**Background**
Moulding shops use take-out robots whose grippers change with every mould. Unbolting a gripper and replugging its air hoses costs production time, and crossed hoses cause crashes. We need a manual robot tool changer. One half stays on the wrist, one is fixed to each gripper, and the two are coupled by hand.

**Goals**
- One person changes a gripper within a minute, without tools, with at most 200 N of hand force on the lock.
- Twelve air or vacuum lines join in the same order every time, at 5 to 6 bar, with at least 5 mm clear bore.
- The lock catches by itself, and opening it takes two deliberate actions. For long runs, a second hold catches the gripper if the lock is opened by mistake; it may need a key.
- Payload 75 kg. Ratings: 2,000 N axial pull, 600 N m torque, 300 N m tilt.
- Repeatability 0.05 mm each way at the flange.

**Constraints**
- Size 200: flanges 200 mm across. Hand controls stay within 175 mm of the axis.
- Coupled height at most 65 mm; mass of the pair at most 5 kg.
- A central passage of at least 40 mm for cables.
- Wrist and gripper adapters: 63 mm centring, 6 mm deep; six M10 on a 178 mm circle; a 6 mm dowel at 66 mm radius. Small grippers use six M8 on 122 mm. The robot half must be fixable from either side.
- Hose ports G1/4.
- Seats for an optional signal module on each half (two M3 16 mm apart, two 3 mm pins 20 mm apart) and a lock switch on the robot half (two M3 16 mm apart).
- Indoors, 5 to 60 °C; a gripper may be 40 K warmer or colder than the robot.
- 600 pairs a year, at a making cost of about 450 euros a pair.

**Design reasoning**

**What one fastening point has to hold**

The ratings are not the whole load. Twelve lines at 6 bar, sealed at 17 mm diameter, push the halves apart with 12 × 0.6 × 227 = 1,634 N. With the rated pull that makes 3,634 N, and the 300 N m tilt comes on top.

Six points on an 84 mm radius share the pull as 3,634 / 6 = 606 N each. Tilt adds 300,000 / (3 × 84) = 1,190 N. I allow 1.4 for uneven sharing, which gives 2,515 N on the worst point. Three points would take about 5,030 N each by the same sum. A ball lock round the cable passage, at perhaps 35 mm radius, would raise the tilt share from 1,190 to 2,860 N. The lock therefore belongs near the rim, with six points.

**A ring with keyholes, and pins on the gripper**

Screws are too slow. I choose six headed pins on the tool half and a rotating keyhole ring on the robot half. All moving parts then stay on the robot, and an extra gripper needs only a plate with pins.

The twelve ports sit every 30°. The gaps between them hold pins and fixing holes alternately, which fills the 200 mm circle evenly. Each half has a 25 mm plate, and the coupled height is 56.3 mm.

The mass limit decides the plate material. A plain 200 mm disc, 25 mm thick with a 50 mm bore, weighs 5.8 kg in steel and 2.0 kg in aluminium. Both plates are 6061-T6.

**Drawing the gripper home and keeping it tight**

The ring turns 14°. Each keyhole has a 23.5 mm entry for the 19.955 mm pin head and a 15.5 mm slot for the 14.5 mm neck. Under the slot, a 12° ramp and a shallow cam draw the tool in by the last 1.7 mm, until the tool plate sits on the collar. The O-rings begin to be squeezed only about 2 mm before home, so the ramps do most of that work.

The cam bears on the slot's outer flank only. There the ring can dish over the collar's lip like a disc spring. I estimate 11,000 N/mm for this, so 0.08 mm of bend gives 880 N of clamp. The inner flank is roughly ten times as stiff, and the same bend there would need a lever force no hand can give. I relieve it by 0.11 mm, and it takes over only when a load lifts the tool.

With greased friction of 0.1 and the cam's slope of 0.11 / 5.5 = 0.02, the lever needs 880 × 0.12 × 0.092 + 880 × 0.10 × 0.0685 = 15.7 N m. That is 112 N at 140 mm. If the gauged sizes add up to 0.04 mm more bend, it is 168 N.

The ring is 5.8 mm thick, in 450 HB wear steel. It is bought ready hardened, because quenching a finished ring would spoil faces that must hold 0.02 mm. It is laser-cut, ground on both sides, milled and nickel plated.

**The collar that traps the ring**

A lip has to hold the ring down, so the lip is a separate collar, screwed on from the back after the ring is in. The lip is 5 mm thick and overhangs the pilot by 4.05 mm. At an estimated 90 N per mm beside the worst pin, the root sees 90 × 3.55 / (5² / 6) = 77 MPa before the notch effect. A 1.5 mm root radius keeps the peak down; I estimate up to 150 MPa, against a yield of about 275 MPa.

Eleven M6 screws at 12 N m give about 10 kN each, far above the pull.

**Locating hot on cold**

Torque puts 600,000 / (3 × 84) = 2,381 N of shear on each of three locating pins. Their heads fit 20 mm bores in the body with 0.015 mm of play after hard anodising. At 40 K difference the pin circle's radius grows by 84 × 23.6e-6 × 40 = 0.08 mm, more than a round bore would allow. The three bores are therefore drawn out by 0.2 mm along the radius and stay tight round the circle. Drawn out by 0.16 mm, they would just cover the growth both ways and leave nothing for errors of place. The other three bores are 20.3 mm, and their pins only pull.

The pins are hardened stainless 420. Shear bends the neck with 2,381 × 9.7 / 286 = 81 MPa, and the pull up to 2,515 / 131 + 2,515 × 9.5 / 286 = 103 MPa, if it all bears on one edge of the head. Hardened 420 yields above 1,000 MPa. The heads run directly in the anodised bores at 2,381 / (19.955 × 2.4) = 50 MPa, under a fifth of the alloy's yield, so the cost aim is spared hardened bushes.

**Twelve lines that seal while the plate lifts**

Face seals would lose some of their squeeze whenever pressure lifts the tool. I use floating spigots with radial O-rings, which slide instead. Each spigot is 16.85 mm across in a 17 mm socket, and has 0.4 mm of float in the collar.

The spigots are turned from acetal. At 7,200 a year, a mould with slides for the O-ring groove is hard to pay off within the cost aim, and a mould seam would cross the seal. Air runs through 6 mm radial drillings and the 6.2 mm spigot bore.

A 4 mm key pin fits only the one collar hole without a screw. In the five other positions where the lock pins could enter, it meets a screw end and holds the tool 3.2 mm off, beyond the ramps' reach.

**Two hands to open, and a catch behind that**

A ball detent could be overrun by one hand. Instead, a spring-loaded slider drops a 2.5 mm pin 3.2 mm into a notch in the ring's rim. One hand pulls the slider while the other swings the lever.

The slider runs on a bought 5 mm shoulder screw whose shoulder is sunk 10 mm into the body. A 150 N knock at its end gives 150 × 34 / 12.3 = 415 MPa in the shoulder. Resting on the surface, the shoulder would leave much of that moment to the 3 mm thread neck, whose section modulus is less than a quarter as large.

The second hold is an M5 dog-point screw in the rim, which enters a groove in one pin after two turns of a hex key.

**Making 600 pairs**

The body, collar and tool plate are turned from slugs, then milled, drilled and hard anodised. Castings would need tooling and still have every working face machined. The pins are turned, hardened and ground. The grip halves and slider are milled and anodised. Screws, dowels, O-rings and the shoulder screw are standard parts, and the latch spring is coiled from stainless wire.

**Hoses, assembly and service**

Hoses screw into the rims. Cables pass through the centre, 49 mm at its narrowest. The lever stops 8° from the nearest port axis at both ends. A 24 mm fitting in the tool's port there clears the grip by less than 1 mm, so these ports need slim fittings.

Assembly order for the robot half:
1. Stop pin, collar dowel and set screw into the body.
2. Foot O-rings and greased ring.
3. Collar with its spigots, then the screws from behind.
4. Grip, then slider, spring and stem.

On the tool half, the key pin and lock pins are pressed in, and the lock pins are then screwed from the front. Nose O-rings can be changed in place; the foot O-rings need the robot half off the wrist. With no tool on and the ring swung to locked, its round holes uncover the fixing holes.

**Check against the brief**

- Change within a minute, without tools: to be tested.
- Lock force 200 N: 112 N by calculation, or 168 N with 0.04 mm more bend, but missed at 211 N if all four gauged sizes sit at their limits and add 0.07 mm. Lip, ring and pin seats must be gauged to 0.01 mm instead of 0.02 mm, which keeps it to 168 N; to be tested.
- Twelve lines, fixed order, G1/4: met. Clear bore 5 mm: met. The narrowest place is where the spigot's nose stands up to 0.5 mm into the tool plate's 6 mm drilling and leaves 5.5 mm, or 5.1 mm if the drilling's height and the spigot's length are each 0.2 mm off. A spigot 1 mm longer would leave only 4.5 mm. Sealing at 6 bar and under vacuum is to be tested, and lines must be vented before a change. Opened under pressure, the lock would let 1,634 N throw the gripper off. Nothing in the changer itself prevents that, so the instructions with each pair must allow its use only in a cell with two safeguards. The air supply has a valve that empties all twelve lines, with separate vents for those behind closed valves, and the guard door stays locked until the robot has put its part down and the lines are empty. How fast they empty is to be tested, and the buyer has yet to say whether his cells have both safeguards.
- Self-catching lock, two actions to open: met.
- Second hold: provided, to be tested. It grips one pin, so it is a catch and not a second rated lock.
- 75 kg and the rated loads: pins and bores hold by calculation, and the lip does against yield. The fatigue of its hard-anodised root under each cycle's load must still be worked out, and the ring needs a proof test.
- Repeatability 0.05 mm: met across the axis at the flange's centre by calculation with both halves equally warm, but not surely at its rim. There it is missed with the loosest fits if the gripper is 40 K colder than the robot. The pin heads are ground to h5, and the largest fit play with equal warmth is 0.015 + 0.021 + 0.009 + 0.011 = 0.056 mm, the last because the aluminium bores outgrow the steel heads at 60 °C. The three fits together let the centre shift by two thirds of that, 0.037 mm each way. The tool can also turn a little, which brings the shift at the rim to 0.056 × (2 / 3 + 100 / (6 × 84)) = 0.048 mm. With heads at 20 °C in bores at 60 °C, the last share of the play is 0.019 mm instead of 0.011, and the rim can shift 0.064 × 0.865 = 0.055 mm. Heads 0.015 mm smaller and ground to h6 would let it shift 0.075 × 0.865 = 0.065 mm even with equal warmth. The spread of the hard coat could use up the margin and must still be measured. The locating bores must also be held to H6 instead of H7, gauged after coating: that leaves 0.048 × 0.865 = 0.042 mm at the rim, or 0.048 mm with the colder gripper. Along the axis it is missed if the air pressure changes, as shown at the end; the rest is to be tested.
- Flange 200 mm: met. Controls within 175 mm: met, 157 mm.
- Height 65 mm: met, 56.3 mm. Mass 5 kg: met, 4.53 kg.
- Passage 40 mm: met, 49 mm.
- Adapter patterns: met, with 63 mm centring 6 mm deep, M10 on 178 mm, M8 on 122 mm and the dowel at 66 mm. Fixing from either side: met, by M10 threads from the back or M8 screws through their cores.
- Module and switch seats: met, with M3 threads 16 mm apart and the module's 3 mm pin holes 20 mm apart.
- 5 to 60 °C: to be tested. 40 K difference: docking is not surely met, and a colder gripper can miss the repeatability, as above. The tightest case, a 45 °C head in a 5 °C bore, keeps 0.015 - 0.005 - 0.007 = 0.003 mm of play, which a thicker hard coat could use up, so no coated bore may gauge under 19.97 mm.
- 450 euros: not costed. Turned spigots, no bushes, ready-hardened plate and standard latch parts serve it.

The main open point is the light clamp. Air in all lines exceeds it, and I estimate that the tool then lifts by 0.06 mm, and tilts by about 1 mrad with all ratings at once. This is elastic and goes back with the load, but the lift is over the 0.05 mm of repeatability. Preventing it takes more than 1,634 N of clamp and a longer lever, as the present one would need 209 N. Whether the 0.05 mm must hold while air is switched is still to be asked of the buyer. The clamp also depends on four gauged sizes, and will usually lie between about 440 and 1,320 N, but can leave that range if all four sit at their limits.

design.py (build123d, millimetres) builds the pieces and their assembly, and ends with product, the parts list, where each made piece names the folder of its shop programs. Its other words: bodies: what moves as one, the first standing still; joins: how the copies of a body hold; joints: a tree, each at 0 in the pose drawn; after: joints that move first; holds_by: the pair that keeps a setting, or hand, or load; loose: taken away before the rest moves; stops: copies that meet at the end of a range; springs: their two ends; order: each copy with the way it comes from, and how far; show: about six seconds of the product at work; stands: false if it is held, hung or bolted down; mounted: what a wall, door or bench holds; part_of: the larger machine; carries: the load of its use; yearly: how many are made in a year; spec: the ratings, loads, sizes and flows of such a product; turn: leaves its place by turning; tools: tool points with their payload; tolerances: datums, sizes and fits that matter, by piece. Part 1 of 2:

FILE: design.py
"""Manual robot tool changer, size 200: a robot half with a keyhole lock ring, and a tool half with six pins.

Both halves are built about Z, which points from the wrist to the tool. Angles run anticlockwise from port 1.
"""

import math
from collections import namedtuple

from build123d import *


Thread = namedtuple("Thread", "d pitch core")
CapScrew = namedtuple("CapScrew", "thread length head key")
M3, M4, M5 = Thread(3, 0.5, 2.5), Thread(4, 0.7, 3.3), Thread(5, 0.8, 4.2)
M6, M8, M10 = Thread(6, 1, 5), Thread(8, 1.25, 6.8), Thread(10, 1.5, 8.5)
G14 = Thread(13.157, 1.337, 11.8)  # pipe thread G1/4, ISO 228
M4_CLEAR, M6_CLEAR = 4.5, 6.6
DRILL_POINT, JIG_POINT = 140, 118  # carbide drills, and twist drills
EDGE = 0.5  # chamfer on turned edges
MOUTH = 0.4  # chamfer on holes
REAM_STOCK, REAM_SHORT = 0.2, 0.6
PRESS = 0.02  # a dowel's seat is reamed this much under, and the dowel is pressed to height under a gauge sleeve

# Both halves
OUTER_D = 200
PLATE_T = 25
BORE_D = 50
BORE_STEP, BORE_STEP_Z = 0.5, 11  # the body's bore is this much narrower on each side toward the wrist
CENTRING_D, CENTRING_DEPTH = 63, 6  # centring recess 63 H7, as on ISO 9409-1-100; the bolt circle is the changer's own
FIXINGS, FIXING_R, FIXING_ANGLE = 6, 89, 15
FIXING_CBORE_D, FIXING_CBORE_DEPTH = 14.5, 9  # takes an ISO 4762 M8 head, class 8.8 at 20 N m
FIXING_LAND = 2.5  # the M10 thread ends this far under the M8 head, which so has a whole seat
FIXING_THREAD = PLATE_T - FIXING_CBORE_DEPTH - FIXING_LAND
DOWEL_D, DOWEL_R, DOWEL_ANGLE = 6, 66, 345
DOWEL_DEPTH = 9
FLAT_R, FLAT_EDGE = 99, 0.3
MODULE_ANGLE = 225
MODULE_SCREW_PITCH, MODULE_SCREW_DROP = 16, 10.5  # signal module's seat, below the mating face
MODULE_PIN_PITCH, MODULE_PIN_DROP, MODULE_PIN_D = 20, 4.5, 3
MODULE_THREAD, MODULE_HOLE = 4.5, 6
SWITCH_ANGLE, SWITCH_DROP, SWITCH_HOLE = 165, 5, 12  # flat for the optional lock switch; its screw holes break into a pin bore

# Air lines
LINES, LINE_R = 12, 43.3
PORT_THREAD, PORT_HOLE = 11, 14
DUCT_D, DUCT_END_R = 6, 44
RISER_D, RISER_PAST = 7, 3.5  # axial hole, and how far it runs past the duct's axis
BODY_PORT_Z = 9
TOOL_PORT_Z, TOOL_DUCT_Z = 12.5, 15
SPOT_FACE_D, SPOT_FACE_R = 22, 99.2

# Lock pins. Three bores locate the tool: they fit round the circle and are drawn out along the radius, so that halves
# of unlike warmth still dock. The other three are clear, and their pins only pull.
PINS, PIN_R, PIN_ANGLE = 6, 84, 45
LOCATORS, LOCATOR_ANGLE = 3, PIN_ANGLE + 360 / PINS
PIN_BORE_D, PIN_BORE_LEAD = 20, 0.7
PIN_BORE_DEPTH, PIN_BORE_STRETCH, CLEAR_BORE_D = 21, 0.2, 20.3
PIN_HEAD_D = PIN_BORE_D - 0.045  # the bore's hard coat takes up 0.03 of this play
PIN_LAND, PIN_CROWN = 3.3, 0.3  # the head fits on a short land and falls away beyond it, so that a cocked tool doesn't wedge
PIN_NECK_D = 14.5
PIN_SEAT_D, PIN_SEAT_DEPTH = 20, 9  # H7
PIN_FOOT_D, PIN_FOOT_H = PIN_SEAT_D + 0.03, PIN_SEAT_DEPTH - 0.3  # pressed in, so that the rated torque doesn't rock it
PIN_FOOT_LEAD, PIN_FOOT_EDGE = 0.8, 0.3
PIN_PROUD, PIN_NOSE, PIN_TIP_D = 25, 9, 14
PIN_EDGE, PIN_EDGE_ANGLE = 0.5, 15  # the edge under the head, which rides up the ring's ramps
PIN_NECK_ROOT = 0.5
PIN_CBORE_D, PIN_CBORE_DEPTH, PIN_CBORE_ROOT = 11.2, 9, 0.6
PIN_SCREW = CapScrew(M6, 35, 10, 5)
PIN_SCREW_THREAD, PIN_SCREW_HOLE = 11.6, 13.2

# Lock ring, drawn open and against the collar's lip
RING_D, RING_T, RING_EDGE = 199.6, 5.8, 0.3
RING_PLAY = 0.2  # between ring and body; locking pulls the ring against the lip, so the tool has none of it
RING_BORE_PLAY = 0.2  # the coats take 0.04, and the aluminium pilot grows 0.06 more than the ring at 60 C
SWING = 14
KEYHOLE_D, KEYHOLE_SLOT, KEYHOLE_BLEND = 23.5, 15.5, 2
STOP_R, STOP_ANGLE, STOP_SLOT = 95, 201.5, 4.2
STOP_PIN_D, STOP_PIN_L, STOP_PIN_PROUD, STOP_PIN_HOLE = 4, 12, 3, 11
NOTCH_W, NOTCH_DEPTH = 3.2, 4
NOTCH_CORNER = 1.3
LEVER_ANGLE, TAB_W, TAB_BLEND = -22, 15, 6

# The clamp. Under each slot a steep ramp draws the tool plate onto the collar's top. A shallow cam on the slot's outer flank
# then lifts the pin's head onto the ring's flat face: the ring dishes over the lip like a disc spring, and holds the tool seated.
# The inner flank is close to the lip and stiff: relieved below ramp and cam alike, it stays clear while the lever swings,
# and takes over when a load lifts the tool.
RAMP_MOUTH, RAMP_L, RAMP_ANGLE = 6, 7.5, 12  # degrees from the entry to the slot's mouth, the ramp's length from there, its slope
RAMP_W, CAM_L, CAM_RISE, CAM_R = 23, 5.5, 0.11, 89.5  # the width of both, the cam's length and rise, and the radius at which it begins
RELIEF_DEPTH, RELIEF_PAST = 0.11, 3  # and degrees by which the relief runs past the slot
RING_BEND = 0.08  # within 0.04: the lip, the ring, the pins' shoulders and their seats are each gauged
GAUGED, PIN_GAUGED = 0.02, 0.01  # each way: on lip, ring, seats and relief, and on the pins
CLAMP_COATS = 0.04  # the share of that bend which the coats on lip and ring give
PIN_SQUEEZE = 0.01  # and the share by which its screw draws a pin down
RING_RATE = 11000  # N/mm at the six cams: the clamp is 880 N, and the greased lever takes about 110 N

# Collar
COLLAR_D, COLLAR_LIP, COLLAR_EDGE = 140, 5, 1.8
LIP_ROOT = 1.5
PILOT_SEAT_D, PILOT_DEPTH = 132, 2.5
PILOT_D = PILOT_SEAT_D - 0.1
RING_BORE_D = PILOT_D + RING_BORE_PLAY
PILOT_H = PILOT_DEPTH + RING_T + RING_PLAY
COLLAR_T = PILOT_H + COLLAR_LIP
COLLAR_HOLE_R = 54.5
KEY_ANGLE = 165  # the one hole without a screw, so that the tool docks one way only
COLLAR_SCREW_ANGLES = [(KEY_ANGLE + k * 360 / LINES) % 360 for k in range(1, LINES)]
COLLAR_SCREW = CapScrew(M6, 25, 10, 5)
COLLAR_CBORE_D, COLLAR_CBORE_DEPTH = 11, 7
COLLAR_DOWEL_D, COLLAR_DOWEL_L, COLLAR_DOWEL_PROUD, COLLAR_DOWEL_HOLE = 6, 16, 5.5, 12.5
KEY_HOLE_D = COLLAR_DOWEL_D + 0.02

# Spigots and their O-rings
SOCKET_D, SOCKET_DEPTH, SOCKET_LEAD, SOCKET_LEAD_ANGLE = 17, 9.3, 1.8, 15
SPIGOT_D = SOCKET_D - 0.15  # the socket centres it, so that its O-ring is squeezed all round; coat and warmth take 0.09 of this play
SPIGOT_HOLE_D = 17.3  # the spigots float in the collar, so that all twelve find their sockets
SPIGOT_PROUD, SPIGOT_NOSE, SPIGOT_BORE = 7.7, 2, 6.2  # the nose stands up to 0.5 into the tool's duct, and a longer one would narrow it too much
SPIGOT_L = COLLAR_T + SPIGOT_PROUD
FOOT_D, FOOT_T, FOOT_EDGE = 20, 3, 0.3
FOOT_SEAT_D, FOOT_SEAT_DEPTH = FOOT_D + 0.4, FOOT_T + 0.1  # the collar bears on the body, never on the feet
CORD, GROOVE_W = 2, 2.6
NOSE_RING_D, NOSE_GROOVE_Z = 13.5, COLLAR_T + 3.3
NOSE_SQUEEZE = 0.25  # light, so that a hand pushes twelve greased rings in and pulls them out
NOSE_GROOVE_D = SOCKET_D - 2 * (CORD - NOSE_SQUEEZE)
FOOT_RING_D, FOOT_GROOVE_D, FOOT_GROOVE_DEPTH = 13, 17.2, 1.5  # this ring lies in the body's floor

# Grip
GRIP_R, GRIP_SPAN = 110, 34.5  # centre of the small end, and from there to the ball's
GRIP_SMALL_D, GRIP_BALL_D = 19, 24.5
GRIP_SCREWS, GRIP_PITCH = 3, 15
GRIP_SCREW = CapScrew(M4, 14, 7, 3)
GRIP_CBORE_D, GRIP_SEAT_Z = 7.5, 4.7
GRIP_SEAM = 0.2
GRIP_POCKET_W, GRIP_POCKET_DEPTH, GRIP_RELIEF_X = TAB_W + 0.2, (RING_T - GRIP_SEAM) / 2, -3
TAB_END_R = GRIP_R + (GRIP_SCREWS - 1) * GRIP_PITCH

# Safety latch, drawn with its pin on the ring's rim
LATCH_ANGLE, LATCH_Z, LATCH_PITCH, LATCH_FLAT_R = 22.5, 21, 6.5, 99.5
LATCH_DROP, LATCH_PULL = 3.2, 1
LATCH_R = RING_D / 2 + LATCH_DROP
SLIDER_W, SLIDER_L, NECK_T, NECK_L = 18.5, 30.5, 8, 9
PAD_T, PAD_CORNER, SLIDER_MOUTH = 12, 4, 0.3
BOSS_D, BOSS_H = 11, 1
FITTING_D, BEVEL_ANGLE = 24, 30  # the slider is bevelled to leave this room round port 2, for a G1/4 fitting and its socket
PANEL_RIM, PANEL_START, PANEL_DEPTH, PANEL_CORNER = 1.3, 11, 0.3, 2.2
RIBS, RIB_START, RIB_PITCH, RIB_W, RIB_L, RIB_X, RIB_DEPTH = 4, 17.7, 3.4, 2, 11, 3, 0.2
SIDE_SLOT_W, SIDE_SLOT_DEPTH, SIDE_SLOT_Z, SIDE_SLOT_RUNOUT = 3, 2, 15.5, 8
LATCH_PIN_D = 2.5
LATCH_PIN_L, GUIDE_PIN_L, LATCH_PIN_HOLE = 10, 16, 8.5
LATCH_PIN_SEAT = LATCH_PIN_L - LATCH_DROP
GUIDE_HOLE_D, GUIDE_HOLE_DEPTH = 2.8, 10.5
STEM_D, STEM_HEAD_D, STEM_HEAD_H, STEM_KEY = 5, 9, 4, 2.5
STEM_L, STEM_THREAD_L, STEM_NECK_D, STEM_NECK_L = 40, 8, 3, 2
STEM_SUNK = 10  # the shoulder stands in the body, so that a knock doesn't bend the thread's neck
STEM_THREAD, STEM_HOLE = 10, 12.5
STEM_SEAT_R = LATCH_FLAT_R - STEM_SUNK
STEM_BORE_D, STEM_CBORE_D, SPRING_POCKET_D, SPRING_SEAT_Z = 5.03, 9.4, 7.4, 9.5
STEM_HEAD_Z = STEM_SEAT_R + STEM_L - LATCH_R
SPRING_D, SPRING_WIRE, SPRING_COILS, SPRING_FREE = 7, 0.8, 11, 29  # 12 N when latched, 18 N when pulled out
SPRING_L = STEM_HEAD_Z - SPRING_SEAT_Z

# Second lock: the dog of a set screw enters a groove in one pin, keeps it in, and presses the tool against the locating bores.
# It is flush with the rim when free, and sunk when tight.
SET_ANGLE, SET_Z, SET_L, SET_KEY = PIN_ANGLE, 19.5, 6, 2.5
SET_DOG_D, SET_DOG_L, SET_TRAVEL = 3.5, 1.25, 1.6
CATCH_D, CATCH_W = 17.2, 4.6

# Tool plate
FACE_GAP = 0.3  # the plate sits on the collar by a land in its recess, and its face stands clear of the ring
LAND_BORE_D, LAND_DEPTH = 122, COLLAR_LIP - FACE_GAP
RECESS_D, RECESS_DEPTH = COLLAR_D + 0.6, LAND_DEPTH + 0.3
CENTRING_CONE = 4
INNER_R = 61
INNER_THREAD, INNER_HOLE = 12, 15.5
KEY_PIN_D, KEY_PIN_L, KEY_PIN_PROUD, KEY_PIN_HOLE = 4, 16, 7.5, 11
SPARE_R, SPARE_ANGLE, SPARE_CBORE_D, SPARE_CBORE_DEPTH = 41, 315, 8, 4.2
SPARE_THREAD, SPARE_HOLE = 6.2, 7.5
BLANKING_SCREW = CapScrew(M4, 5, 7, 3)  # closes a spare hole in the tool's face

# Levels above the wrist face, and where the tool half stands before it is docked
FLOOR_Z = PLATE_T - PILOT_DEPTH
RING_Z = PLATE_T + RING_PLAY
DOCKED_Z = FLOOR_Z + COLLAR_T - LAND_DEPTH
NECK_GAP = DOCKED_Z - RING_Z - (RING_BEND - CLAMP_COATS - PIN_SQUEEZE)  # the heads are drawn into the ring that they bend
TOOL_AWAY, TOOL_ASIDE, TOOL_TURNED = 122, 56, 30

LOW = (Align.CENTER, Align.CENTER, Align.MIN)
HIGH = (Align.CENTER, Align.CENTER, Align.MAX)


def polar(r, angle):
    return r * math.cos(math.radians(angle)), r * math.sin(math.radians(angle))


def rim(angle, r, z):
    """A place on the rim: its Z points outward, and its X along the changer's axis."""
    return Location(Plane((*polar(r, angle), z), x_dir=(0, 0, 1), z_dir=(*polar(1, angle), 0)))


def above(z):
    return Pos(0, 0, z)


def below(z):
    """The level z, for features that enter from the underside."""
    return Pos(0, 0, z) * Rot(180, 0, 0)


def circle_of(level, r, angles):
    return Locations(*[Pos(*polar(r, a)) * level for a in angles])


def spaced(count, first=0):
    return [first + k * 360 / count for k in range(count)]


def hole(d, depth, mouth=MOUTH, flat=False, tip=DRILL_POINT):
    """A hole with a chamfered mouth at each active location; it ends flat or in the drill's point."""
    if mouth:
        CounterSinkHole(d / 2, d / 2 + mouth, depth, counter_sink_angle=90)
    else:
        Hole(d / 2, depth)
    if not flat:
        with Locations((0, 0, -depth)):
            Cone(0, d / 2, d / 2 / math.tan(math.radians(tip / 2)), align=HIGH, mode=Mode.SUBTRACT)


def tapped(thread, length, depth, mouth=MOUTH, tip=DRILL_POINT):
    """A blind tapped hole at each active location."""
    hole(thread.d, length, mouth, flat=True)
    hole(thread.core, depth, 0, tip=tip)


def pilot_drill(d):
    return round(d - REAM_STOCK, 1)


def reamed(d, depth, mouth=MOUTH):
    """A blind reamed hole at each active location."""
    hole(d, depth - REAM_SHORT, mouth, flat=True)
    hole(pilot_drill(d), depth, 0)


def turned(points):
    """The half section through (radius, z) points, to be revolved about Z."""
    with BuildSketch(Plane.XZ) as section:
        with BuildLine():
            Polyline(*points, close=True)
        make_face()
    return section.sketch


def rounds(builder, d):
    """The circular edges of that diameter, from the lowest up."""
    return builder.edges().filter_by(GeomType.CIRCLE).filter_by(lambda e: abs(2 * e.radius - d) < 0.01).sort_by(Axis.Z)


def module_places(face_z, inward):
    """Places of the two screws and the two pins of a signal module, on its flat."""
    screws = [rim(MODULE_ANGLE, FLAT_R, face_z + inward * MODULE_SCREW_DROP) * Pos(0, side * MODULE_SCREW_PITCH / 2) for side in (-1, 1)]
    pins = [rim(MODULE_ANGLE, FLAT_R, face_z + inward * MODULE_PIN_DROP) * Pos(0, side * MODULE_PIN_PITCH / 2) for side in (-1, 1)]
    return screws, pins


def module_seat(face_z, inward):
    flats([MODULE_ANGLE])
    screws, pins = module_places(face_z, inward)
    with Locations(*screws):
        tapped(M3, MODULE_THREAD, MODULE_HOLE, 0, JIG_POINT)
    with Locations(*pins):
        hole(MODULE_PIN_D, MODULE_HOLE, 0, tip=JIG_POINT)


def switch_places():
    return [rim(SWITCH_ANGLE, FLAT_R, PLATE_T - SWITCH_DROP) * Pos(0, side * MODULE_SCREW_PITCH / 2) for side in (-1, 1)]


def fixing_holes(mating_face, back):
    """M10 from the back, or an M8 cap screw through the thread's core from the mating face."""
    with circle_of(mating_face, FIXING_R, spaced(FIXINGS, FIXING_ANGLE)):
        hole(FIXING_CBORE_D, FIXING_CBORE_DEPTH, flat=True)
    with circle_of(mating_face * above(-FIXING_CBORE_DEPTH), FIXING_R, spaced(FIXINGS, FIXING_ANGLE)):
        hole(M10.core, PLATE_T, flat=True)
    with circle_of(back, FIXING_R, spaced(FIXINGS, FIXING_ANGLE)):
        hole(M10.d, FIXING_THREAD, flat=True)


def flats(angles, r=FLAT_R):
    """Flats on the rim, with both edges broken."""
    inner, outer = r - FLAT_EDGE, OUTER_D / 2 + 1
    for angle in angles:
        with BuildSketch(Plane.XZ.rotated((0, 0, angle))) as section:
            Polygon((inner, 0), (outer, 0), (outer, PLATE_T), (inner, PLATE_T), (r, PLATE_T - FLAT_EDGE), (r, FLAT_EDGE), align=None)
        extrude(section.sketch, amount=OUTER_D / 10, both=True, mode=Mode.SUBTRACT)


LOCATOR_ANGLES, CLEAR_ANGLES = spaced(LOCATORS, LOCATOR_ANGLE), spaced(PINS - LOCATORS, PIN_ANGLE)
PIN_MOUTH_D = PIN_BORE_D + 2 * PIN_BORE_LEAD


def make_body():
    """The robot half's body; its wrist face lies on z = 0."""
    outer, bore, centring, seat = OUTER_D / 2, BORE_D / 2, CENTRING_D / 2, PILOT_SEAT_D / 2
    narrow = bore - BORE_STEP
    with BuildPart() as body:
        revolve(turned([
            (centring + EDGE, 0), (outer - EDGE, 0), (outer, EDGE), (outer, PLATE_T - EDGE), (outer - EDGE, PLATE_T),
            (seat + EDGE, PLATE_T), (seat, PLATE_T - EDGE), (seat, FLOOR_Z), (bore + EDGE, FLOOR_Z), (bore, FLOOR_Z - EDGE),
            (bore, BORE_STEP_Z + BORE_STEP), (narrow, BORE_STEP_Z), (narrow, CENTRING_DEPTH + EDGE), (narrow + EDGE, CENTRING_DEPTH),
            (centring, CENTRING_DEPTH), (centring, EDGE)]), Axis.Z)
        # Air lines
        flats(spaced(LINES))
        with Locations(*[rim(a, FLAT_R, BODY_PORT_Z) for a in spaced(LINES)]):
            tapped(G14, PORT_THREAD, PORT_HOLE, tip=JIG_POINT)
            hole(DUCT_D, FLAT_R - DUCT_END_R, 0, tip=JIG_POINT)
        with circle_of(above(FLOOR_Z), LINE_R, spaced(LINES)):
            hole(RISER_D, FLOOR_Z - BODY_PORT_Z + RISER_PAST)
        with BuildSketch(Plane.XY.offset(FLOOR_Z)):
            with PolarLocations(LINE_R, LINES):
                Circle(FOOT_GROOVE_D / 2)
                Circle(FOOT_GROOVE_D / 2 - GROOVE_W, mode=Mode.SUBTRACT)
        extrude(amount=-FOOT_GROOVE_DEPTH, mode=Mode.SUBTRACT)
        # Bores for the lock pins, and the second lock's thread
        with BuildSketch(Plane.XY.offset(PLATE_T)):
            with PolarLocations(PIN_R, LOCATORS, LOCATOR_ANGLE):
                SlotCenterToCenter(PIN_BORE_STRETCH, PIN_BORE_D)
            with PolarLocations(PIN_R, PINS - LOCATORS, PIN_ANGLE):
                Circle(CLEAR_BORE_D / 2)
        extrude(amount=-PIN_BORE_DEPTH, mode=Mode.SUBTRACT)
        with circle_of(above(PLATE_T), PIN_R, spaced(PINS, PIN_ANGLE)):
            Cone(PIN_MOUTH_D / 2 - 2 * PIN_BORE_LEAD, PIN_MOUTH_D / 2, 2 * PIN_BORE_LEAD, align=HIGH, mode=Mode.SUBTRACT)
        with Locations(rim(SET_ANGLE, outer, SET_Z)):
            hole(M5.d, outer - PIN_R, flat=True)
        # Fixing to the wrist
        fixing_holes(above(PLATE_T), below(0))
        with circle_of(below(0), DOWEL_R, [DOWEL_ANGLE]):
            reamed(DOWEL_D, DOWEL_DEPTH)
        # Collar screws and dowel, stop pin
        with circle_of(below(0), COLLAR_HOLE_R, COLLAR_SCREW_ANGLES):
            hole(COLLAR_CBORE_D, COLLAR_CBORE_DEPTH, flat=True)
            hole(M6_CLEAR, PLATE_T, 0, flat=True)
        with circle_of(above(FLOOR_Z), COLLAR_HOLE_R, [KEY_ANGLE]):
            reamed(COLLAR_DOWEL_D - PRESS, COLLAR_DOWEL_HOLE)
        with circle_of(above(PLATE_T), STOP_R, [STOP_ANGLE]):
            reamed(STOP_PIN_D - PRESS, STOP_PIN_HOLE)
        # Latch stem and guide
        flats([LATCH_ANGLE], LATCH_FLAT_R)
        with Locations(rim(LATCH_ANGLE, LATCH_FLAT_R, LATCH_Z)):
            hole(STEM_BORE_D, STEM_SUNK, flat=True)
            tapped(M4, STEM_SUNK + STEM_THREAD, STEM_SUNK + STEM_HOLE, 0)
        with Locations(rim(LATCH_ANGLE, LATCH_FLAT_R, LATCH_Z - LATCH_PITCH)):
            hole(GUIDE_HOLE_D, GUIDE_HOLE_DEPTH)
        # Seats of the optional signal module and lock switch
        module_seat(PLATE_T, -1)
        flats([SWITCH_ANGLE])
        with Locations(*switch_places()):
            tapped(M3, MODULE_THREAD, SWITCH_HOLE, 0, JIG_POINT)
    return body.part


def make_collar():
    """Carries the ring on its pilot, holds it by its lip, and seats the tool on its top; its underside lies on z = 0."""
    lip, pilot, bore = COLLAR_D / 2, PILOT_D / 2, BORE_D / 2
    with BuildPart() as collar:
        revolve(turned([
            (bore + EDGE, 0), (pilot - EDGE, 0), (pilot, EDGE), (pilot, PILOT_H), (lip - EDGE, PILOT_H), (lip, PILOT_H + EDGE),
            (lip, COLLAR_T - COLLAR_EDGE), (lip - COLLAR_EDGE, COLLAR_T), (bore + COLLAR_EDGE, COLLAR_T),
            (bore, COLLAR_T - COLLAR_EDGE), (bore, EDGE)]), Axis.Z)
        fillet(rounds(collar, PILOT_D)[-1], LIP_ROOT)
        with circle_of(below(0), LINE_R, spaced(LINES)):
            hole(FOOT_SEAT_D, FOOT_SEAT_DEPTH, flat=True)
        with circle_of(below(FOOT_SEAT_DEPTH), LINE_R, spaced(LINES)):
            hole(SPIGOT_HOLE_D, COLLAR_T, flat=True)
        for level in (below(0), above(COLLAR_T)):
            with circle_of(level, COLLAR_HOLE_R, COLLAR_SCREW_ANGLES):
                hole(M6.d, COLLAR_T, flat=True)
            # The collar's dowel enters this hole from below, and the tool's key pin from above
            with circle_of(level, COLLAR_HOLE_R, [KEY_ANGLE]):
                hole(KEY_HOLE_D, COLLAR_T, flat=True)
    return collar.part


def ring_outline(notched=True):
    """The ring's rim, with the lever's tab and the latch's notch."""
    with BuildSketch() as outline:
        Circle(RING_D / 2)
        with PolarLocations(TAB_END_R / 2, 1, LEVER_ANGLE):
            SlotCenterToCenter(TAB_END_R, TAB_W)
        fillet(outline.vertices().sort_by_distance((*polar(RING_D / 2, LEVER_ANGLE), 0))[:2], TAB_BLEND)
        if notched:
            with PolarLocations(RING_D / 2, 1, LATCH_ANGLE - SWING):
                RectangleRounded(2 * NOTCH_DEPTH, NOTCH_W, NOTCH_CORNER, mode=Mode.SUBTRACT)
    return outline.sketch


def keyhole():
    """One keyhole with its entry on the X axis."""
    with BuildSketch() as shape:
        with BuildLine():
            path = CenterArc((0, 0), PIN_R, -SWING, SWING)
        SlotArc(path, KEYHOLE_SLOT)
        with Locations((PIN_R, 0)):
            Circle(KEYHOLE_D / 2)
        corners = [v for v in shape.vertices() if v.Y < -1 and abs(math.hypot(v.X - PIN_R, v.Y) - KEYHOLE_D / 2) < 0.01]
        fillet(corners, KEYHOLE_BLEND)
    return shape.sketch


def stop_slot():
    with BuildSketch() as shape:
        with BuildLine():
            path = CenterArc((0, 0), STOP_R, STOP_ANGLE - SWING, SWING)
        SlotArc(path, STOP_SLOT)
    return shape.sketch


def along_keyhole(inner, outer, past=0):
    """A band between two radii, from a keyhole's entry to its far end."""
    with BuildSketch() as shape:
        with BuildLine():
            path = CenterArc((0, 0), (inner + outer) / 2, -SWING - past, SWING + past)
        SlotArc(path, outer - inner)
    return shape.sketch


RAMP_DRAW = CAM_RISE + RAMP_L * math.tan(math.radians(RAMP_ANGLE))


def relief():
    return along_keyhole(PIN_R - KEYHOLE_D / 2, CAM_R, RELIEF_PAST)


def ramp_pocket():
    """What is cut from the ring's underside at the keyhole whose entry is on the X axis."""
    band, inner_flank = along_keyhole(PIN_R - RAMP_W / 2, PIN_R + RAMP_W / 2), relief()
    with BuildPart() as ramp:
        with BuildSketch(Plane.YZ.rotated((0, 0, -RAMP_MOUTH))):
            Polygon((-RAMP_L - CAM_L, 0), (RAMP_L, 0), (RAMP_L, RAMP_DRAW), (0, RAMP_DRAW), (-RAMP_L, CAM_RISE), align=None)
        extrude(amount=RING_D / 2)
        extrude(band, amount=RING_T, mode=Mode.INTERSECT)
    with BuildPart() as pocket:
        with Locations(above(RELIEF_DEPTH)):
            add(ramp.part)
        Cylinder(PIN_R, RING_T, align=LOW, mode=Mode.INTERSECT)
        extrude(inner_flank, amount=RELIEF_DEPTH)
        add(ramp.part)
    return pocket.part


ACCESS_ANGLES = spaced(FIXINGS, FIXING_ANGLE - SWING)  # over the fixing holes once the ring is locked
TAB_HOLES = [polar(GRIP_R + k * GRIP_PITCH, LEVER_ANGLE) for k in range(GRIP_SCREWS)]


def make_lock_ring():
    """The side toward the body lies on z = 0."""
    outline, opening, slot, pocket = ring_outline(), keyhole(), stop_slot(), ramp_pocket()
    with BuildPart() as ring:
        with BuildSketch():
            add(outline)
            Circle(RING_BORE_D / 2, mode=Mode.SUBTRACT)
            with Locations(*[Rot(0, 0, a) for a in spaced(PINS, PIN_ANGLE)]):
                add(opening, mode=Mode.SUBTRACT)
            with Locations(*[polar(FIXING_R, a) for a in ACCESS_ANGLES]):
                Circle(FIXING_CBORE_D / 2, mode=Mode.SUBTRACT)
            add(slot, mode=Mode.SUBTRACT)
            with Locations(*TAB_HOLES):
                Circle(M4_CLEAR / 2, mode=Mode.SUBTRACT)
        extrude(amount=RING_T)
        # The bore's upper edge clears the root of the collar's lip
        chamfer(rounds(ring, RING_BORE_D)[-1], LIP_ROOT)
        levels = ring.edges().group_by(Axis.Z)
        chamfer(levels[0] + levels[-1] - rounds(ring, FIXING_CBORE_D)[:FIXINGS] - rounds(ring, RING_BORE_D + 2 * LIP_ROOT), RING_EDGE)
        with Locations(*[Rot(0, 0, a) for a in spaced(PINS, PIN_ANGLE)]):
            add(pocket, mode=Mode.SUBTRACT)
    return ring.part


def make_spigot():
    """Its foot lies on z = 0."""
    with BuildPart() as spigot:
        Cylinder(SPIGOT_D / 2, SPIGOT_L, align=LOW)
        fillet(spigot.edges().sort_by(Axis.Z)[-1], SPIGOT_NOSE)
        Cylinder(FOOT_D / 2, FOOT_T, align=LOW)
        chamfer(rounds(spigot, FOOT_D)[0], FOOT_EDGE)
        Hole(SPIGOT_BORE / 2)
        with BuildSketch(Plane.XZ):
            with Locations((NOSE_GROOVE_D / 2, NOSE_GROOVE_Z)):
                Rectangle(CORD, GROOVE_W, align=(Align.MIN, Align.CENTER))
        revolve(axis=Axis.Z, mode=Mode.SUBTRACT)
    return spigot.part


GRIP_TAPER = math.degrees(math.asin((GRIP_BALL_D - GRIP_SMALL_D) / 2 / GRIP_SPAN))
GRIP_HOLES = [(k * GRIP_PITCH, 0) for k in range(GRIP_SCREWS)]


def grip_shell():
    """Half of the tapered grip along X, split on z = 0, with the pocket for the ring's tab."""
    with BuildPart() as shell:
        with BuildSketch():
            with BuildLine():
                ball = CenterArc((GRIP_SPAN, 0), GRIP_BALL_D / 2, 0, 90 + GRIP_TAPER)
                small = CenterArc((0, 0), GRIP_SMALL_D / 2, 90 + GRIP_TAPER, 90 - GRIP_TAPER)
                Line(ball @ 1, small @ 0)
                Line(small @ 1, ball @ 0)
            make_face()
        revolve(axis=Axis.X, revolution_arc=180)
        with BuildSketch():
            SlotCenterToCenter(2 * GRIP_HOLES[-1][0], GRIP_POCKET_W)
            with Locations((GRIP_RELIEF_X, 0)):
                Rectangle(GRIP_BALL_D, GRIP_BALL_D, align=(Align.MAX, Align.CENTER))
        extrude(amount=GRIP_POCKET_DEPTH, mode=Mode.SUBTRACT)
    return shell.part


def make_grip_front():
    shell = grip_shell()
    with BuildPart() as grip:
        add(shell)
        with Locations(above(GRIP_BALL_D / 2)), Locations(*GRIP_HOLES):
            CounterBoreHole(M4_CLEAR / 2, GRIP_CBORE_D / 2, GRIP_BALL_D / 2 - GRIP_SEAT_Z)
    return grip.part


def make_grip_back():
    shell = grip_shell()
    with BuildPart() as grip:
        add(shell)
        with Locations(*GRIP_HOLES):
            Hole(M4.d / 2)
    return grip.part


RIB_ZS = [RIB_START + k * RIB_PITCH for k in range(RIBS)]


def slider_outline():
    """The slider seen from a thumb face: X along the changer's axis, Y outward."""
    with BuildSketch() as outline:
        Rectangle(SLIDER_W, SLIDER_L, align=(Align.CENTER, Align.MIN))
        fillet(outline.vertices().group_by(Axis.Y)[-1].sort_by(Axis.X)[0], PAD_CORNER)
    return outline.sketch


def bevel_plane():
    """In the latched slider's frame: a plane that touches the room of port 2's fitting, and faces the port's axis."""
    port = rim(LATCH_ANGLE, LATCH_R - LATCH_DROP, LATCH_Z).inverse() * rim(360 / LINES, FLAT_R, BODY_PORT_Z)
    across = math.cos(math.radians(BEVEL_ANGLE))
    along = across * math.tan(math.radians(360 / LINES - LATCH_ANGLE))
    normal = -Vector(math.sqrt(1 - across**2 - along**2), across, along)
    return Plane(port.position - normal * FITTING_D / 2, z_dir=normal)


def make_latch_slider():
    """The thumb piece; its face toward the rim lies on z = 0."""
    outline = slider_outline()
    with BuildPart() as slider:
        with BuildSketch(Plane.XZ):
            add(outline)
        extrude(amount=PAD_T / 2, both=True)
        for side in (-1, 1):
            with BuildSketch(Plane.XZ.offset(side * PAD_T / 2)):
                Rectangle(2 * SLIDER_W, 2 * NECK_L)
            extrude(amount=-side * (PAD_T - NECK_T) / 2, mode=Mode.SUBTRACT)
            # Thumb panel, open toward the tool, with four grooves
            with BuildSketch(Plane.XZ.offset(side * PAD_T / 2)):
                with Locations((PANEL_RIM - SLIDER_W / 2, PANEL_START)):
                    RectangleRounded(2 * SLIDER_W, SLIDER_L, PANEL_CORNER, align=(Align.MIN, Align.MIN))
            extrude(amount=-side * PANEL_DEPTH, mode=Mode.SUBTRACT)
            with BuildSketch(Plane.XZ.offset(side * PAD_T / 2)):
                with Locations(*[(RIB_X, z) for z in RIB_ZS]):
                    SlotOverall(RIB_L, RIB_W)
            extrude(amount=-side * (PANEL_DEPTH + RIB_DEPTH), mode=Mode.SUBTRACT)
            with BuildSketch(Plane.XZ):
                with Locations((side * (SLIDER_W / 2 - SIDE_SLOT_DEPTH + SIDE_SLOT_RUNOUT), SIDE_SLOT_Z + SLIDER_L / 2)):
                    SlotCenterToCenter(SLIDER_L, 2 * SIDE_SLOT_RUNOUT, rotation=90)
            extrude(amount=SIDE_SLOT_W / 2, both=True, mode=Mode.SUBTRACT)
        with BuildSketch(Plane.XY.offset(SLIDER_L)):
            Rectangle(2 * SLIDER_W, 2 * PAD_T)
            Circle(BOSS_D / 2, mode=Mode.SUBTRACT)
        extrude(amount=-BOSS_H, mode=Mode.SUBTRACT)
        split(bisect_by=bevel_plane(), keep=Keep.BOTTOM)
        with Locations(above(SLIDER_L)):
            hole(STEM_CBORE_D, SLIDER_L - STEM_HEAD_Z + LATCH_PULL, SLIDER_MOUTH, flat=True)
            hole(SPRING_POCKET_D, SLIDER_L - SPRING_SEAT_Z, 0, flat=True)
        with Locations(below(0)):
            hole(STEM_BORE_D, SLIDER_L, SLIDER_MOUTH, flat=True)
        with circle_of(below(0), LATCH_PITCH, spaced(2)):
            reamed(LATCH_PIN_D - PRESS, LATCH_PIN_HOLE, SLIDER_MOUTH)
    return slider.part


def make_latch_spring():
    with BuildPart() as spring:
        Cylinder(SPRING_D / 2, SPRING_L, align=LOW)
        Hole(SPRING_D / 2 - SPRING_WIRE)
    return spring.part


SOCKET_FLOOR_Z = RECESS_DEPTH + SOCKET_DEPTH
SOCKET_MOUTH_D = SOCKET_D + 2 * SOCKET_LEAD * math.tan(math.radians(SOCKET_LEAD_ANGLE))


def make_tool_plate():
    """Its mating face lies on z = 0, and the tool is bolted to its top."""
    outer, bore, centring, recess = OUTER_D / 2, BORE_D / 2, CENTRING_D / 2, RECESS_D / 2
    step, land = PLATE_T - CENTRING_DEPTH, LAND_BORE_D / 2
    with BuildPart() as plate:
        revolve(turned([
            (recess + EDGE, 0), (outer - EDGE, 0), (outer, EDGE), (outer, PLATE_T - EDGE), (outer - EDGE, PLATE_T),
            (centring + EDGE, PLATE_T), (centring, PLATE_T - EDGE), (centring, step), (bore, step - CENTRING_CONE),
            (bore, RECESS_DEPTH + EDGE), (bore + EDGE, RECESS_DEPTH), (land - EDGE, RECESS_DEPTH), (land, LAND_DEPTH),
            (recess, LAND_DEPTH), (recess, EDGE)]), Axis.Z)
        # Air lines
        with Locations(*[rim(a, SPOT_FACE_R, TOOL_PORT_Z) for a in spaced(LINES)]):
            Cylinder(SPOT_FACE_D / 2, outer - FLAT_R, align=LOW, mode=Mode.SUBTRACT)
            tapped(G14, PORT_THREAD, PORT_HOLE)
        with Locations(*[rim(a, SPOT_FACE_R, TOOL_DUCT_Z) for a in spaced(LINES)]):
            hole(DUCT_D, SPOT_FACE_R - DUCT_END_R, 0)
        with circle_of(below(RECESS_DEPTH), LINE_R, spaced(LINES)):
            Hole(SOCKET_D / 2, SOCKET_DEPTH)
            Cone(SOCKET_D / 2, SOCKET_MOUTH_D / 2, SOCKET_LEAD, align=HIGH, mode=Mode.SUBTRACT)
            hole(RISER_D, TOOL_DUCT_Z - RECESS_DEPTH + RISER_PAST, 0)
        # Seats of the lock pins and the key pin
        with circle_of(below(0), PIN_R, spaced(PINS, PIN_ANGLE)):
            Hole(PIN_SEAT_D / 2, PIN_SEAT_DEPTH)
            Cone(PIN_SEAT_D / 2, PIN_SEAT_D / 2 + MOUTH, MOUTH, align=HIGH, mode=Mode.SUBTRACT)
        with circle_of(below(PIN_SEAT_DEPTH), PIN_R, spaced(PINS, PIN_ANGLE)):
            tapped(M6, PIN_SCREW_THREAD, PIN_SCREW_HOLE)
        with circle_of(below(RECESS_DEPTH), COLLAR_HOLE_R, [KEY_ANGLE]):
            reamed(KEY_PIN_D - PRESS, KEY_PIN_HOLE)
        # Fixing of the tool
        fixing_holes(below(0), above(PLATE_T))
        with circle_of(above(PLATE_T), INNER_R, spaced(FIXINGS, FIXING_ANGLE)):
            tapped(M8, INNER_THREAD, INNER_HOLE)
        with circle_of(above(PLATE_T), DOWEL_R, [DOWEL_ANGLE]):
            reamed(DOWEL_D, DOWEL_DEPTH)
        with circle_of(above(PLATE_T), SPARE_R, [SPARE_ANGLE]):
            hole(SPARE_CBORE_D, SPARE_CBORE_DEPTH, flat=True)
            tapped(M4, SPARE_CBORE_DEPTH + SPARE_THREAD, SPARE_CBORE_DEPTH + SPARE_HOLE, 0)
        module_seat(0, 1)
        flats([SWITCH_ANGLE])
    return plate.part


PIN_L = PIN_SEAT_DEPTH + PIN_PROUD
PIN_SHOULDER_Z = PIN_SEAT_DEPTH + NECK_GAP
PIN_EDGE_RISE = PIN_EDGE * math.tan(math.radians(PIN_EDGE_ANGLE))
PIN_HEAD = [(PIN_HEAD_D / 2 - PIN_EDGE, PIN_SHOULDER_Z), (PIN_HEAD_D / 2, PIN_SHOULDER_Z + PIN_EDGE_RISE),
            (PIN_HEAD_D / 2, PIN_SHOULDER_Z + PIN_LAND), (PIN_HEAD_D / 2 - PIN_CROWN, PIN_L - PIN_NOSE)]
CATCH_Z = PIN_SEAT_DEPTH + DOCKED_Z - SET_Z


def make_lock_pin():
    """Its foot lies on z = 0."""
    foot, neck = PIN_FOOT_D / 2, PIN_NECK_D / 2
    with BuildPart() as pin:
        revolve(turned([
            (0, 0), (foot - PIN_FOOT_EDGE, 0), (foot, PIN_FOOT_LEAD), (foot, PIN_FOOT_H), (neck, PIN_FOOT_H),
            (neck, PIN_SHOULDER_Z), *PIN_HEAD, (PIN_TIP_D / 2, PIN_L), (0, PIN_L)]), Axis.Z)
        fillet(rounds(pin, PIN_NECK_D), PIN_NECK_ROOT)
        with Locations(above(PIN_L)):
            CounterBoreHole(M6_CLEAR / 2, PIN_CBORE_D / 2, PIN_CBORE_DEPTH)
        fillet(rounds(pin, PIN_CBORE_D)[0], PIN_CBORE_ROOT)
    return pin.part


def make_catch_pin():
    """The lock pin that has the groove for the second lock."""
    plain = make_lock_pin()
    with BuildPart() as pin:
        add(plain)
        with BuildSketch(Plane.XZ):
            with Locations((CATCH_D / 2, CATCH_Z)):
                RectangleRounded(CATCH_W, CATCH_W, PIN_NECK_ROOT, align=(Align.MIN, Align.CENTER))
        revolve(axis=Axis.Z, mode=Mode.SUBTRACT)
    return pin.part


def hex_socket(key, top, depth):
    with BuildSketch(Plane.XY.offset(top)) as socket:
        RegularPolygon(key / 2, 6, major_radius=False)
    extrude(socket.sketch, amount=-depth, mode=Mode.SUBTRACT)


def make_cap_screw(size):
    """ISO 4762; the head bears on z = 0."""
    d = size.thread.d
    with BuildPart() as screw:
        Cylinder(size.head / 2, d, align=LOW)
        Cylinder(d / 2, size.length, align=HIGH)
        ends = screw.edges().filter_by(GeomType.CIRCLE).sort_by(Axis.Z)
        chamfer([ends[0], ends[-1]], d / 10)
        hex_socket(size.key, d, 0.55 * d)
    return screw.part


def make_set_screw():
    """ISO 4028, with a dog point; its top lies on z = 0."""
    with BuildPart() as screw:
        Cylinder(M5.d / 2, SET_L - SET_DOG_L, align=HIGH)
        chamfer(screw.edges().filter_by(GeomType.CIRCLE), M5.pitch / 2)
        Cylinder(SET_DOG_D / 2, SET_L, align=HIGH)
        hex_socket(SET_KEY, 0, 0.4 * M5.d)
    return screw.part


def make_latch_stem():
    """A shoulder screw; its shoulder seats on z = 0."""
    with BuildPart() as stem:
        Cylinder(STEM_D / 2, STEM_L, align=LOW)
        with Locations(above(STEM_L)):
            Cylinder(STEM_HEAD_D / 2, STEM_HEAD_H, align=LOW)
        Cylinder(STEM_NECK_D / 2, STEM_NECK_L, align=HIGH)
        with Locations(above(-STEM_NECK_L)):
            Cylinder(M4.d / 2, STEM_THREAD_L - STEM_NECK_L, align=HIGH)
        ends = stem.edges().filter_by(GeomType.CIRCLE).sort_by(Axis.Z)
        chamfer([ends[0], ends[-1]], MOUTH)
        hex_socket(STEM_KEY, STEM_L + STEM_HEAD_H, STEM_HEAD_H / 2)
    return stem.part


def make_dowel(d, length):
    """ISO 8734, from z = 0 upward."""
    with BuildPart() as dowel:
        Cylinder(d / 2, length, align=LOW)
        chamfer(dowel.edges().filter_by(GeomType.CIRCLE), d / 10)
    return dowel.part


def make_o_ring(bore):
    with BuildPart() as ring:
        Torus((bore + CORD) / 2, CORD / 2)
    return ring.part


AXIS_Z = OUTER_D / 2
ROBOT = Location(Plane((0, 0, AXIS_Z), x_dir=(0, -1, 0), z_dir=(1, 0, 0)))
TOOL = Pos(0, TOOL_ASIDE, 0) * ROBOT * Pos(0, 0, DOCKED_Z + TOOL_AWAY) * Rot(0, 0, TOOL_TURNED)
GRIP = ROBOT * Rot(0, 0, LEVER_ANGLE) * Pos(GRIP_R, 0, RING_Z + RING_T / 2)
LATCH = ROBOT * rim(LATCH_ANGLE, LATCH_R, LATCH_Z)
SECOND_LOCK = ROBOT * rim(SET_ANGLE, PIN_R + CATCH_D / 2 + SET_TRAVEL + SET_L, SET_Z)


def at(r, angle, z):
    return Pos(*polar(r, angle), z)

if __name__ == "__main__":
    spigot, lock_pin = make_spigot(), make_lock_pin()
    nose_ring, foot_ring = make_o_ring(NOSE_RING_D), make_o_ring(FOOT_RING_D)
    collar_screw, grip_screw, pin_screw = make_cap_screw(COLLAR_SCREW), make_cap_screw(GRIP_SCREW), make_cap_screw(PIN_SCREW)
    assembly = Compound(children=[
        ROBOT * make_body(),  # Body-1
        ROBOT * above(FLOOR_Z) * make_collar(),  # Collar-1
        ROBOT * at(COLLAR_HOLE_R, KEY_ANGLE, FLOOR_Z + COLLAR_DOWEL_PROUD - COLLAR_DOWEL_L) * make_dowel(COLLAR_DOWEL_D, COLLAR_DOWEL_L),  # Collar dowel-1
        *[ROBOT * at(COLLAR_HOLE_R, a, 0) * below(COLLAR_CBORE_DEPTH) * collar_screw for a in COLLAR_SCREW_ANGLES],  # Collar screw
        *[ROBOT * at(LINE_R, a, FLOOR_Z) * spigot for a in spaced(LINES)],  # Spigot
        *[ROBOT * at(LINE_R, a, FLOOR_Z + NOSE_GROOVE_Z) * nose_ring for a in spaced(LINES)],  # Nose O-ring
        *[ROBOT * at(LINE_R, a, FLOOR_Z - FOOT_GROOVE_DEPTH / 2) * foot_ring for a in spaced(LINES)],  # Foot O-ring
        ROBOT * at(STOP_R, STOP_ANGLE, PLATE_T + STOP_PIN_PROUD - STOP_PIN_L) * make_dowel(STOP_PIN_D, STOP_PIN_L),  # Stop pin-1
        ROBOT * above(RING_Z) * make_lock_ring(),  # Lock ring-1
        GRIP * above(GRIP_SEAM / 2) * make_grip_front(),  # Grip front-1
        GRIP * below(-GRIP_SEAM / 2) * make_grip_back(),  # Grip back-1
        *[GRIP * Pos(x, y, GRIP_SEAM / 2 + GRIP_SEAT_Z) * grip_screw for x, y in GRIP_HOLES],  # Grip screw
        LATCH * make_latch_slider(),  # Latch slider-1
        LATCH * Pos(LATCH_PITCH, 0, LATCH_PIN_SEAT - LATCH_PIN_L) * make_dowel(LATCH_PIN_D, LATCH_PIN_L),  # Latch pin-1
        LATCH * Pos(-LATCH_PITCH, 0, LATCH_PIN_SEAT - GUIDE_PIN_L) * make_dowel(LATCH_PIN_D, GUIDE_PIN_L),  # Guide pin-1
        LATCH * above(SPRING_SEAT_Z) * make_latch_spring(),  # Latch spring-1
        LATCH * above(STEM_SEAT_R - LATCH_R) * make_latch_stem(),  # Latch stem-1
        SECOND_LOCK * make_set_screw(),  # Set screw-1
        TOOL * make_tool_plate(),  # Tool plate-1
        *[TOOL * at(PIN_R, a, 0) * below(PIN_SEAT_DEPTH) * lock_pin for a in spaced(PINS, PIN_ANGLE) if a != SET_ANGLE],  # Lock pin
        TOOL * at(PIN_R, SET_ANGLE, 0) * below(PIN_SEAT_DEPTH) * make_catch_pin(),  # Catch pin-1
        *[TOOL * at(PIN_R, a, 0) * below(PIN_CBORE_DEPTH - PIN_PROUD) * pin_screw for a in spaced(PINS, PIN_ANGLE)],  # Pin screw
        TOOL * at(COLLAR_HOLE_R, KEY_ANGLE, RECESS_DEPTH - KEY_PIN_PROUD) * make_dowel(KEY_PIN_D, KEY_PIN_L),  # Key pin-1
        TOOL * at(SPARE_R, SPARE_ANGLE, PLATE_T - SPARE_CBORE_DEPTH) * make_cap_screw(BLANKING_SCREW),  # Blanking screw-1
    ])


def copies(name, count):
    return [f"{name}-{k + 1}" for k in range(count)]


def point(place):
    return [round(v, 3) for v in place.position]


def way(place):
    return [round(v, 6) for v in place.z_axis.direction]


def cap_screw(size, finish="blackened steel"):
    return {"bought": f"ISO4762 M{size.thread.d}x{size.length}", "finish": finish}


def dowel(d, length):
    return {"bought": f"hardened dowel pin {d} m6 x {length}, steel, ISO 8734", "material": "hardened steel, 60 HRC", "finish": "ground steel"}


def spot(r, angle, z):
    return point(at(r, angle, z))


ALLOY = "aluminium 6061-T6"
BRONZE, TURQUOISE = "#8e866b anodised aluminium", "#3fbfe6 anodised aluminium"
TO_TOOL, TO_WRIST = [1, 0, 0], [-1, 0, 0]
CARRY_AT = [DOCKED_Z, TOOL_ASIDE / 2, AXIS_Z + TOOL_ASIDE / 2 / math.tan(math.radians(TOOL_TURNED / 2))]
DOCKED = {"dock.turn": -TOOL_TURNED, "dock.slide": -TOOL_AWAY}
SET_TURN = 360 * SET_TRAVEL / M5.pitch
ALL_PINS = [*copies("Lock pin", PINS - 1), "Catch pin-1"]

# Ratings in kg, N, N m and bar, and what they ask of one pin; the three locating pins take all the torque
PAYLOAD_KG, RATED_PULL, RATED_TORQUE, RATED_TILT, AIR_BAR = 75, 2000, 600, 300, 6
AIR_PUSH = LINES * AIR_BAR / 10 * math.pi * SOCKET_D**2 / 4
UNEVEN = 1.4  # the far pin's share, as the tool tips over the collar's edge
PIN_PULL = round(UNEVEN * ((RATED_PULL + AIR_PUSH) / PINS + 1000 * RATED_TILT / (PINS / 2 * PIN_R)))
PIN_SHEAR = round(1000 * RATED_TORQUE / (LOCATORS * PIN_R))
CLAMP = round(RING_RATE * RING_BEND)
HAND, KNOCK = 250, 150  # N, on the lever and on the latch
FIRST_PIN = TOOL * at(PIN_R, LOCATOR_ANGLE, -NECK_GAP - PIN_LAND)

# The sizes that set the clamp, locate the tool and squeeze the seals; they hold before coating
SEAT_R, LIP_R, FLANK_R = (LAND_BORE_D + PILOT_D) / 4, COLLAR_D / 2 - 2 * EDGE, (PIN_HEAD_D + KEYHOLE_SLOT) / 4
PIN_LIMITS = {"datums": [[FLANK_R, 0, 0]],
              "features": [{"at": [FLANK_R, 0, PIN_SHOULDER_Z], "place": PIN_GAUGED},
                           {"at": [PIN_HEAD_D / 2, 0, PIN_SHOULDER_Z + PIN_LAND / 2], "size": "h5"}]}
LIMITS = {
    "Body": {"features": [{"at": spot(PIN_R + (PIN_BORE_STRETCH + PIN_BORE_D) / 2, a, PLATE_T - PIN_LAND), "size": "H7"} for a in LOCATOR_ANGLES]},
    "Collar": {"datums": [[LIP_R, 0, PILOT_H], [PILOT_D / 2, 0, PILOT_H / 2]],
               "features": [{"at": [SEAT_R, 0, COLLAR_T], "place": GAUGED}, {"at": [SEAT_R, 0, 0], "place": RING_PLAY / 4}]},
    "Lock ring": {"datums": [[LIP_R, 0, 0], [RING_BORE_D / 2, 0, RING_T / 2]],
                  "features": [{"at": [LIP_R, 0, RING_T], "place": GAUGED},
                               *[{"at": spot(PIN_R - FLANK_R, a - SWING - RELIEF_PAST, RELIEF_DEPTH), "place": GAUGED} for a in spaced(PINS, PIN_ANGLE)]]},
    "Tool plate": {"datums": [[SEAT_R, 0, LAND_DEPTH], *[spot(PIN_R, a, PIN_SEAT_DEPTH / 2) for a in LOCATOR_ANGLES[:2]]],
                   "features": [*[{"at": spot(PIN_R + FLANK_R, a, PIN_SEAT_DEPTH), "place": GAUGED} for a in spaced(PINS, PIN_ANGLE)],
                                *[{"at": spot(LINE_R, a, RECESS_DEPTH + SOCKET_DEPTH / 2), "d": SOCKET_D, "size": "H8", "ra": 0.8} for a in spaced(LINES)]]},
    "Lock pin": PIN_LIMITS,
    "Catch pin": PIN_LIMITS,
    "Spigot": {"features": [{"at": [SPIGOT_D / 2, 0, COLLAR_T], "size": "h9"}, {"at": [NOSE_GROOVE_D / 2, 0, NOSE_GROOVE_Z], "size": "js9"}]},
}

product = {
    "name": "Manual robot tool changer, size 200",
    "yearly": 600,
    "pieces": {
        "Body": {"folder": "body", "material": ALLOY, "finish": BRONZE},
        "Collar": {"folder": "collar", "material": ALLOY, "finish": BRONZE},
        "Lock ring": {"folder": "lock_ring", "material": "wear steel 450 HB", "finish": "#c4b4ae satin nickel"},
        "Spigot": {"folder": "spigot", "material": "acetal (POM)", "finish": "#2444c8 plastic"},
        "Grip front": {"folder": "grip_front", "material": ALLOY, "finish": TURQUOISE},
        "Grip back": {"folder": "grip_back", "material": ALLOY, "finish": TURQUOISE},
        "Latch slider": {"folder": "latch_slider", "material": ALLOY, "finish": "#666062 anodised aluminium"},
        "Latch spring": {"folder": "latch_spring", "material": "stainless steel 304", "finish": "stainless steel"},
        "Tool plate": {"folder": "tool_plate", "material": ALLOY, "finish": BRONZE},
        "Lock pin": {"folder": "lock_pin", "material": "stainless steel 420", "finish": "stainless steel"},
        "Catch pin": {"folder": "catch_pin", "material": "stainless steel 420", "finish": "stainless steel"},
        "Nose O-ring": {"bought": f"ORING {NOSE_RING_D}x{CORD}", "material": "rubber NBR", "finish": "black rubber"},
        "Foot O-ring": {"bought": f"ORING {FOOT_RING_D}x{CORD}", "material": "rubber NBR", "finish": "black rubber"},
        # The M6 screws are class 12.9 at 12 N m, the stem is only snug; all are set in threadlocker, but the set screw has a nylon patch
        "Collar screw": cap_screw(COLLAR_SCREW),
        "Pin screw": cap_screw(PIN_SCREW),
        "Grip screw": cap_screw(GRIP_SCREW, "stainless steel"),
        "Blanking screw": cap_screw(BLANKING_SCREW, "stainless steel"),
        "Set screw": {"bought": f"set screw with dog point M{M5.d} x {SET_L}, ISO 4028, 45H", "material": "alloy steel 45H", "finish": "blackened steel", "grams": 0.6,
                      "threads": [{"male": True, "d": M5.d, "pitch": M5.pitch, "from": [0, 0, 0], "to": [0, 0, SET_DOG_L - SET_L]}]},
        "Latch stem": {"bought": f"shoulder screw {STEM_D} x {STEM_L}, M4, 12.9", "material": "alloy steel 12.9", "finish": "nickel", "grams": 8.8,
                       "threads": [{"male": True, "d": M4.d, "pitch": M4.pitch, "from": [0, 0, -STEM_NECK_L], "to": [0, 0, -STEM_THREAD_L]}]},
        "Collar dowel": dowel(COLLAR_DOWEL_D, COLLAR_DOWEL_L),
        "Stop pin": dowel(STOP_PIN_D, STOP_PIN_L),
        "Key pin": dowel(KEY_PIN_D, KEY_PIN_L),
        "Latch pin": dowel(LATCH_PIN_D, LATCH_PIN_L),
        "Guide pin": dowel(LATCH_PIN_D, GUIDE_PIN_L),
    },
    "bodies": {
        "robot half": ["Body-1"],
        "ring": ["Lock ring-1", "Grip front-1", "Grip back-1", *copies("Grip screw", GRIP_SCREWS)],
        "latch": ["Latch slider-1", "Latch pin-1", "Guide pin-1"],
        "second lock": ["Set screw-1"],
        "tool half": ["Tool plate-1", *ALL_PINS, *copies("Pin screw", PINS), "Key pin-1", "Blanking screw-1"],
    },
    "joins": [
        ["Collar dowel-1", "Body-1", "press"],
        ["Stop pin-1", "Body-1", "press"],
        ["Latch pin-1", "Latch slider-1", "press"],
        ["Guide pin-1", "Latch slider-1", "press"],
        ["Key pin-1", "Tool plate-1", "press"],
        *[[pin, "Tool plate-1", "press"] for pin in ALL_PINS],
    ],
    "joints": [
        {"name": "dock", "type": "turn-slide", "on": "robot half", "moves": "tool half", "at": CARRY_AT, "axis": TO_TOOL,
         "range": {"slide": [-TOOL_AWAY, 0], "turn": [-TOOL_TURNED, 0]}, "after": {"dock.turn": -TOOL_TURNED}, "loose": True, "holds_by": "hand"},
        # The ring also swings with no tool on it, which uncovers the fixing holes
        {"name": "lock", "type": "hinge", "on": "robot half", "moves": "ring", "at": point(ROBOT * above(RING_Z + RING_T / 2)), "axis": TO_TOOL,
         "range": [0, SWING], "after": DOCKED, "holds_by": ["Latch pin-1", "Lock ring-1"]},
        {"name": "latch", "type": "slide", "on": "robot half", "moves": "latch", "at": point(LATCH), "axis": way(LATCH),
         "range": [-LATCH_DROP, LATCH_PULL], "after": {"lock": SWING}},
        # Two turns free the pin; turned further against its patch, the screw comes out of the rim
        {"name": "second lock", "type": "screw", "on": "robot half", "moves": "second lock", "at": point(SECOND_LOCK), "axis": way(SECOND_LOCK),
         "pitch": M5.pitch, "range": [-SET_TURN, 0], "after": DOCKED},
    ],
    "stops": [
        {"joint": "dock.slide", "at": -TOOL_AWAY, "between": ["Tool plate-1", "Collar-1"]},
        {"joint": "lock", "at": 0, "between": ["Lock ring-1", "Stop pin-1"]},
        {"joint": "lock", "at": SWING, "between": ["Lock ring-1", "Stop pin-1"]},
        {"joint": "latch", "at": -LATCH_DROP, "between": ["Latch slider-1", "Lock ring-1"]},
        {"joint": "latch", "at": LATCH_PULL, "between": ["Latch slider-1", "Latch stem-1"]},
        {"joint": "second lock", "at": -SET_TURN, "between": ["Set screw-1", "Catch pin-1"]},
    ],
    "springs": [{"copy": "Latch spring-1", "from": ["latch", point(LATCH * above(SPRING_SEAT_Z))], "to": ["robot half", point(LATCH * above(STEM_HEAD_Z))]}],
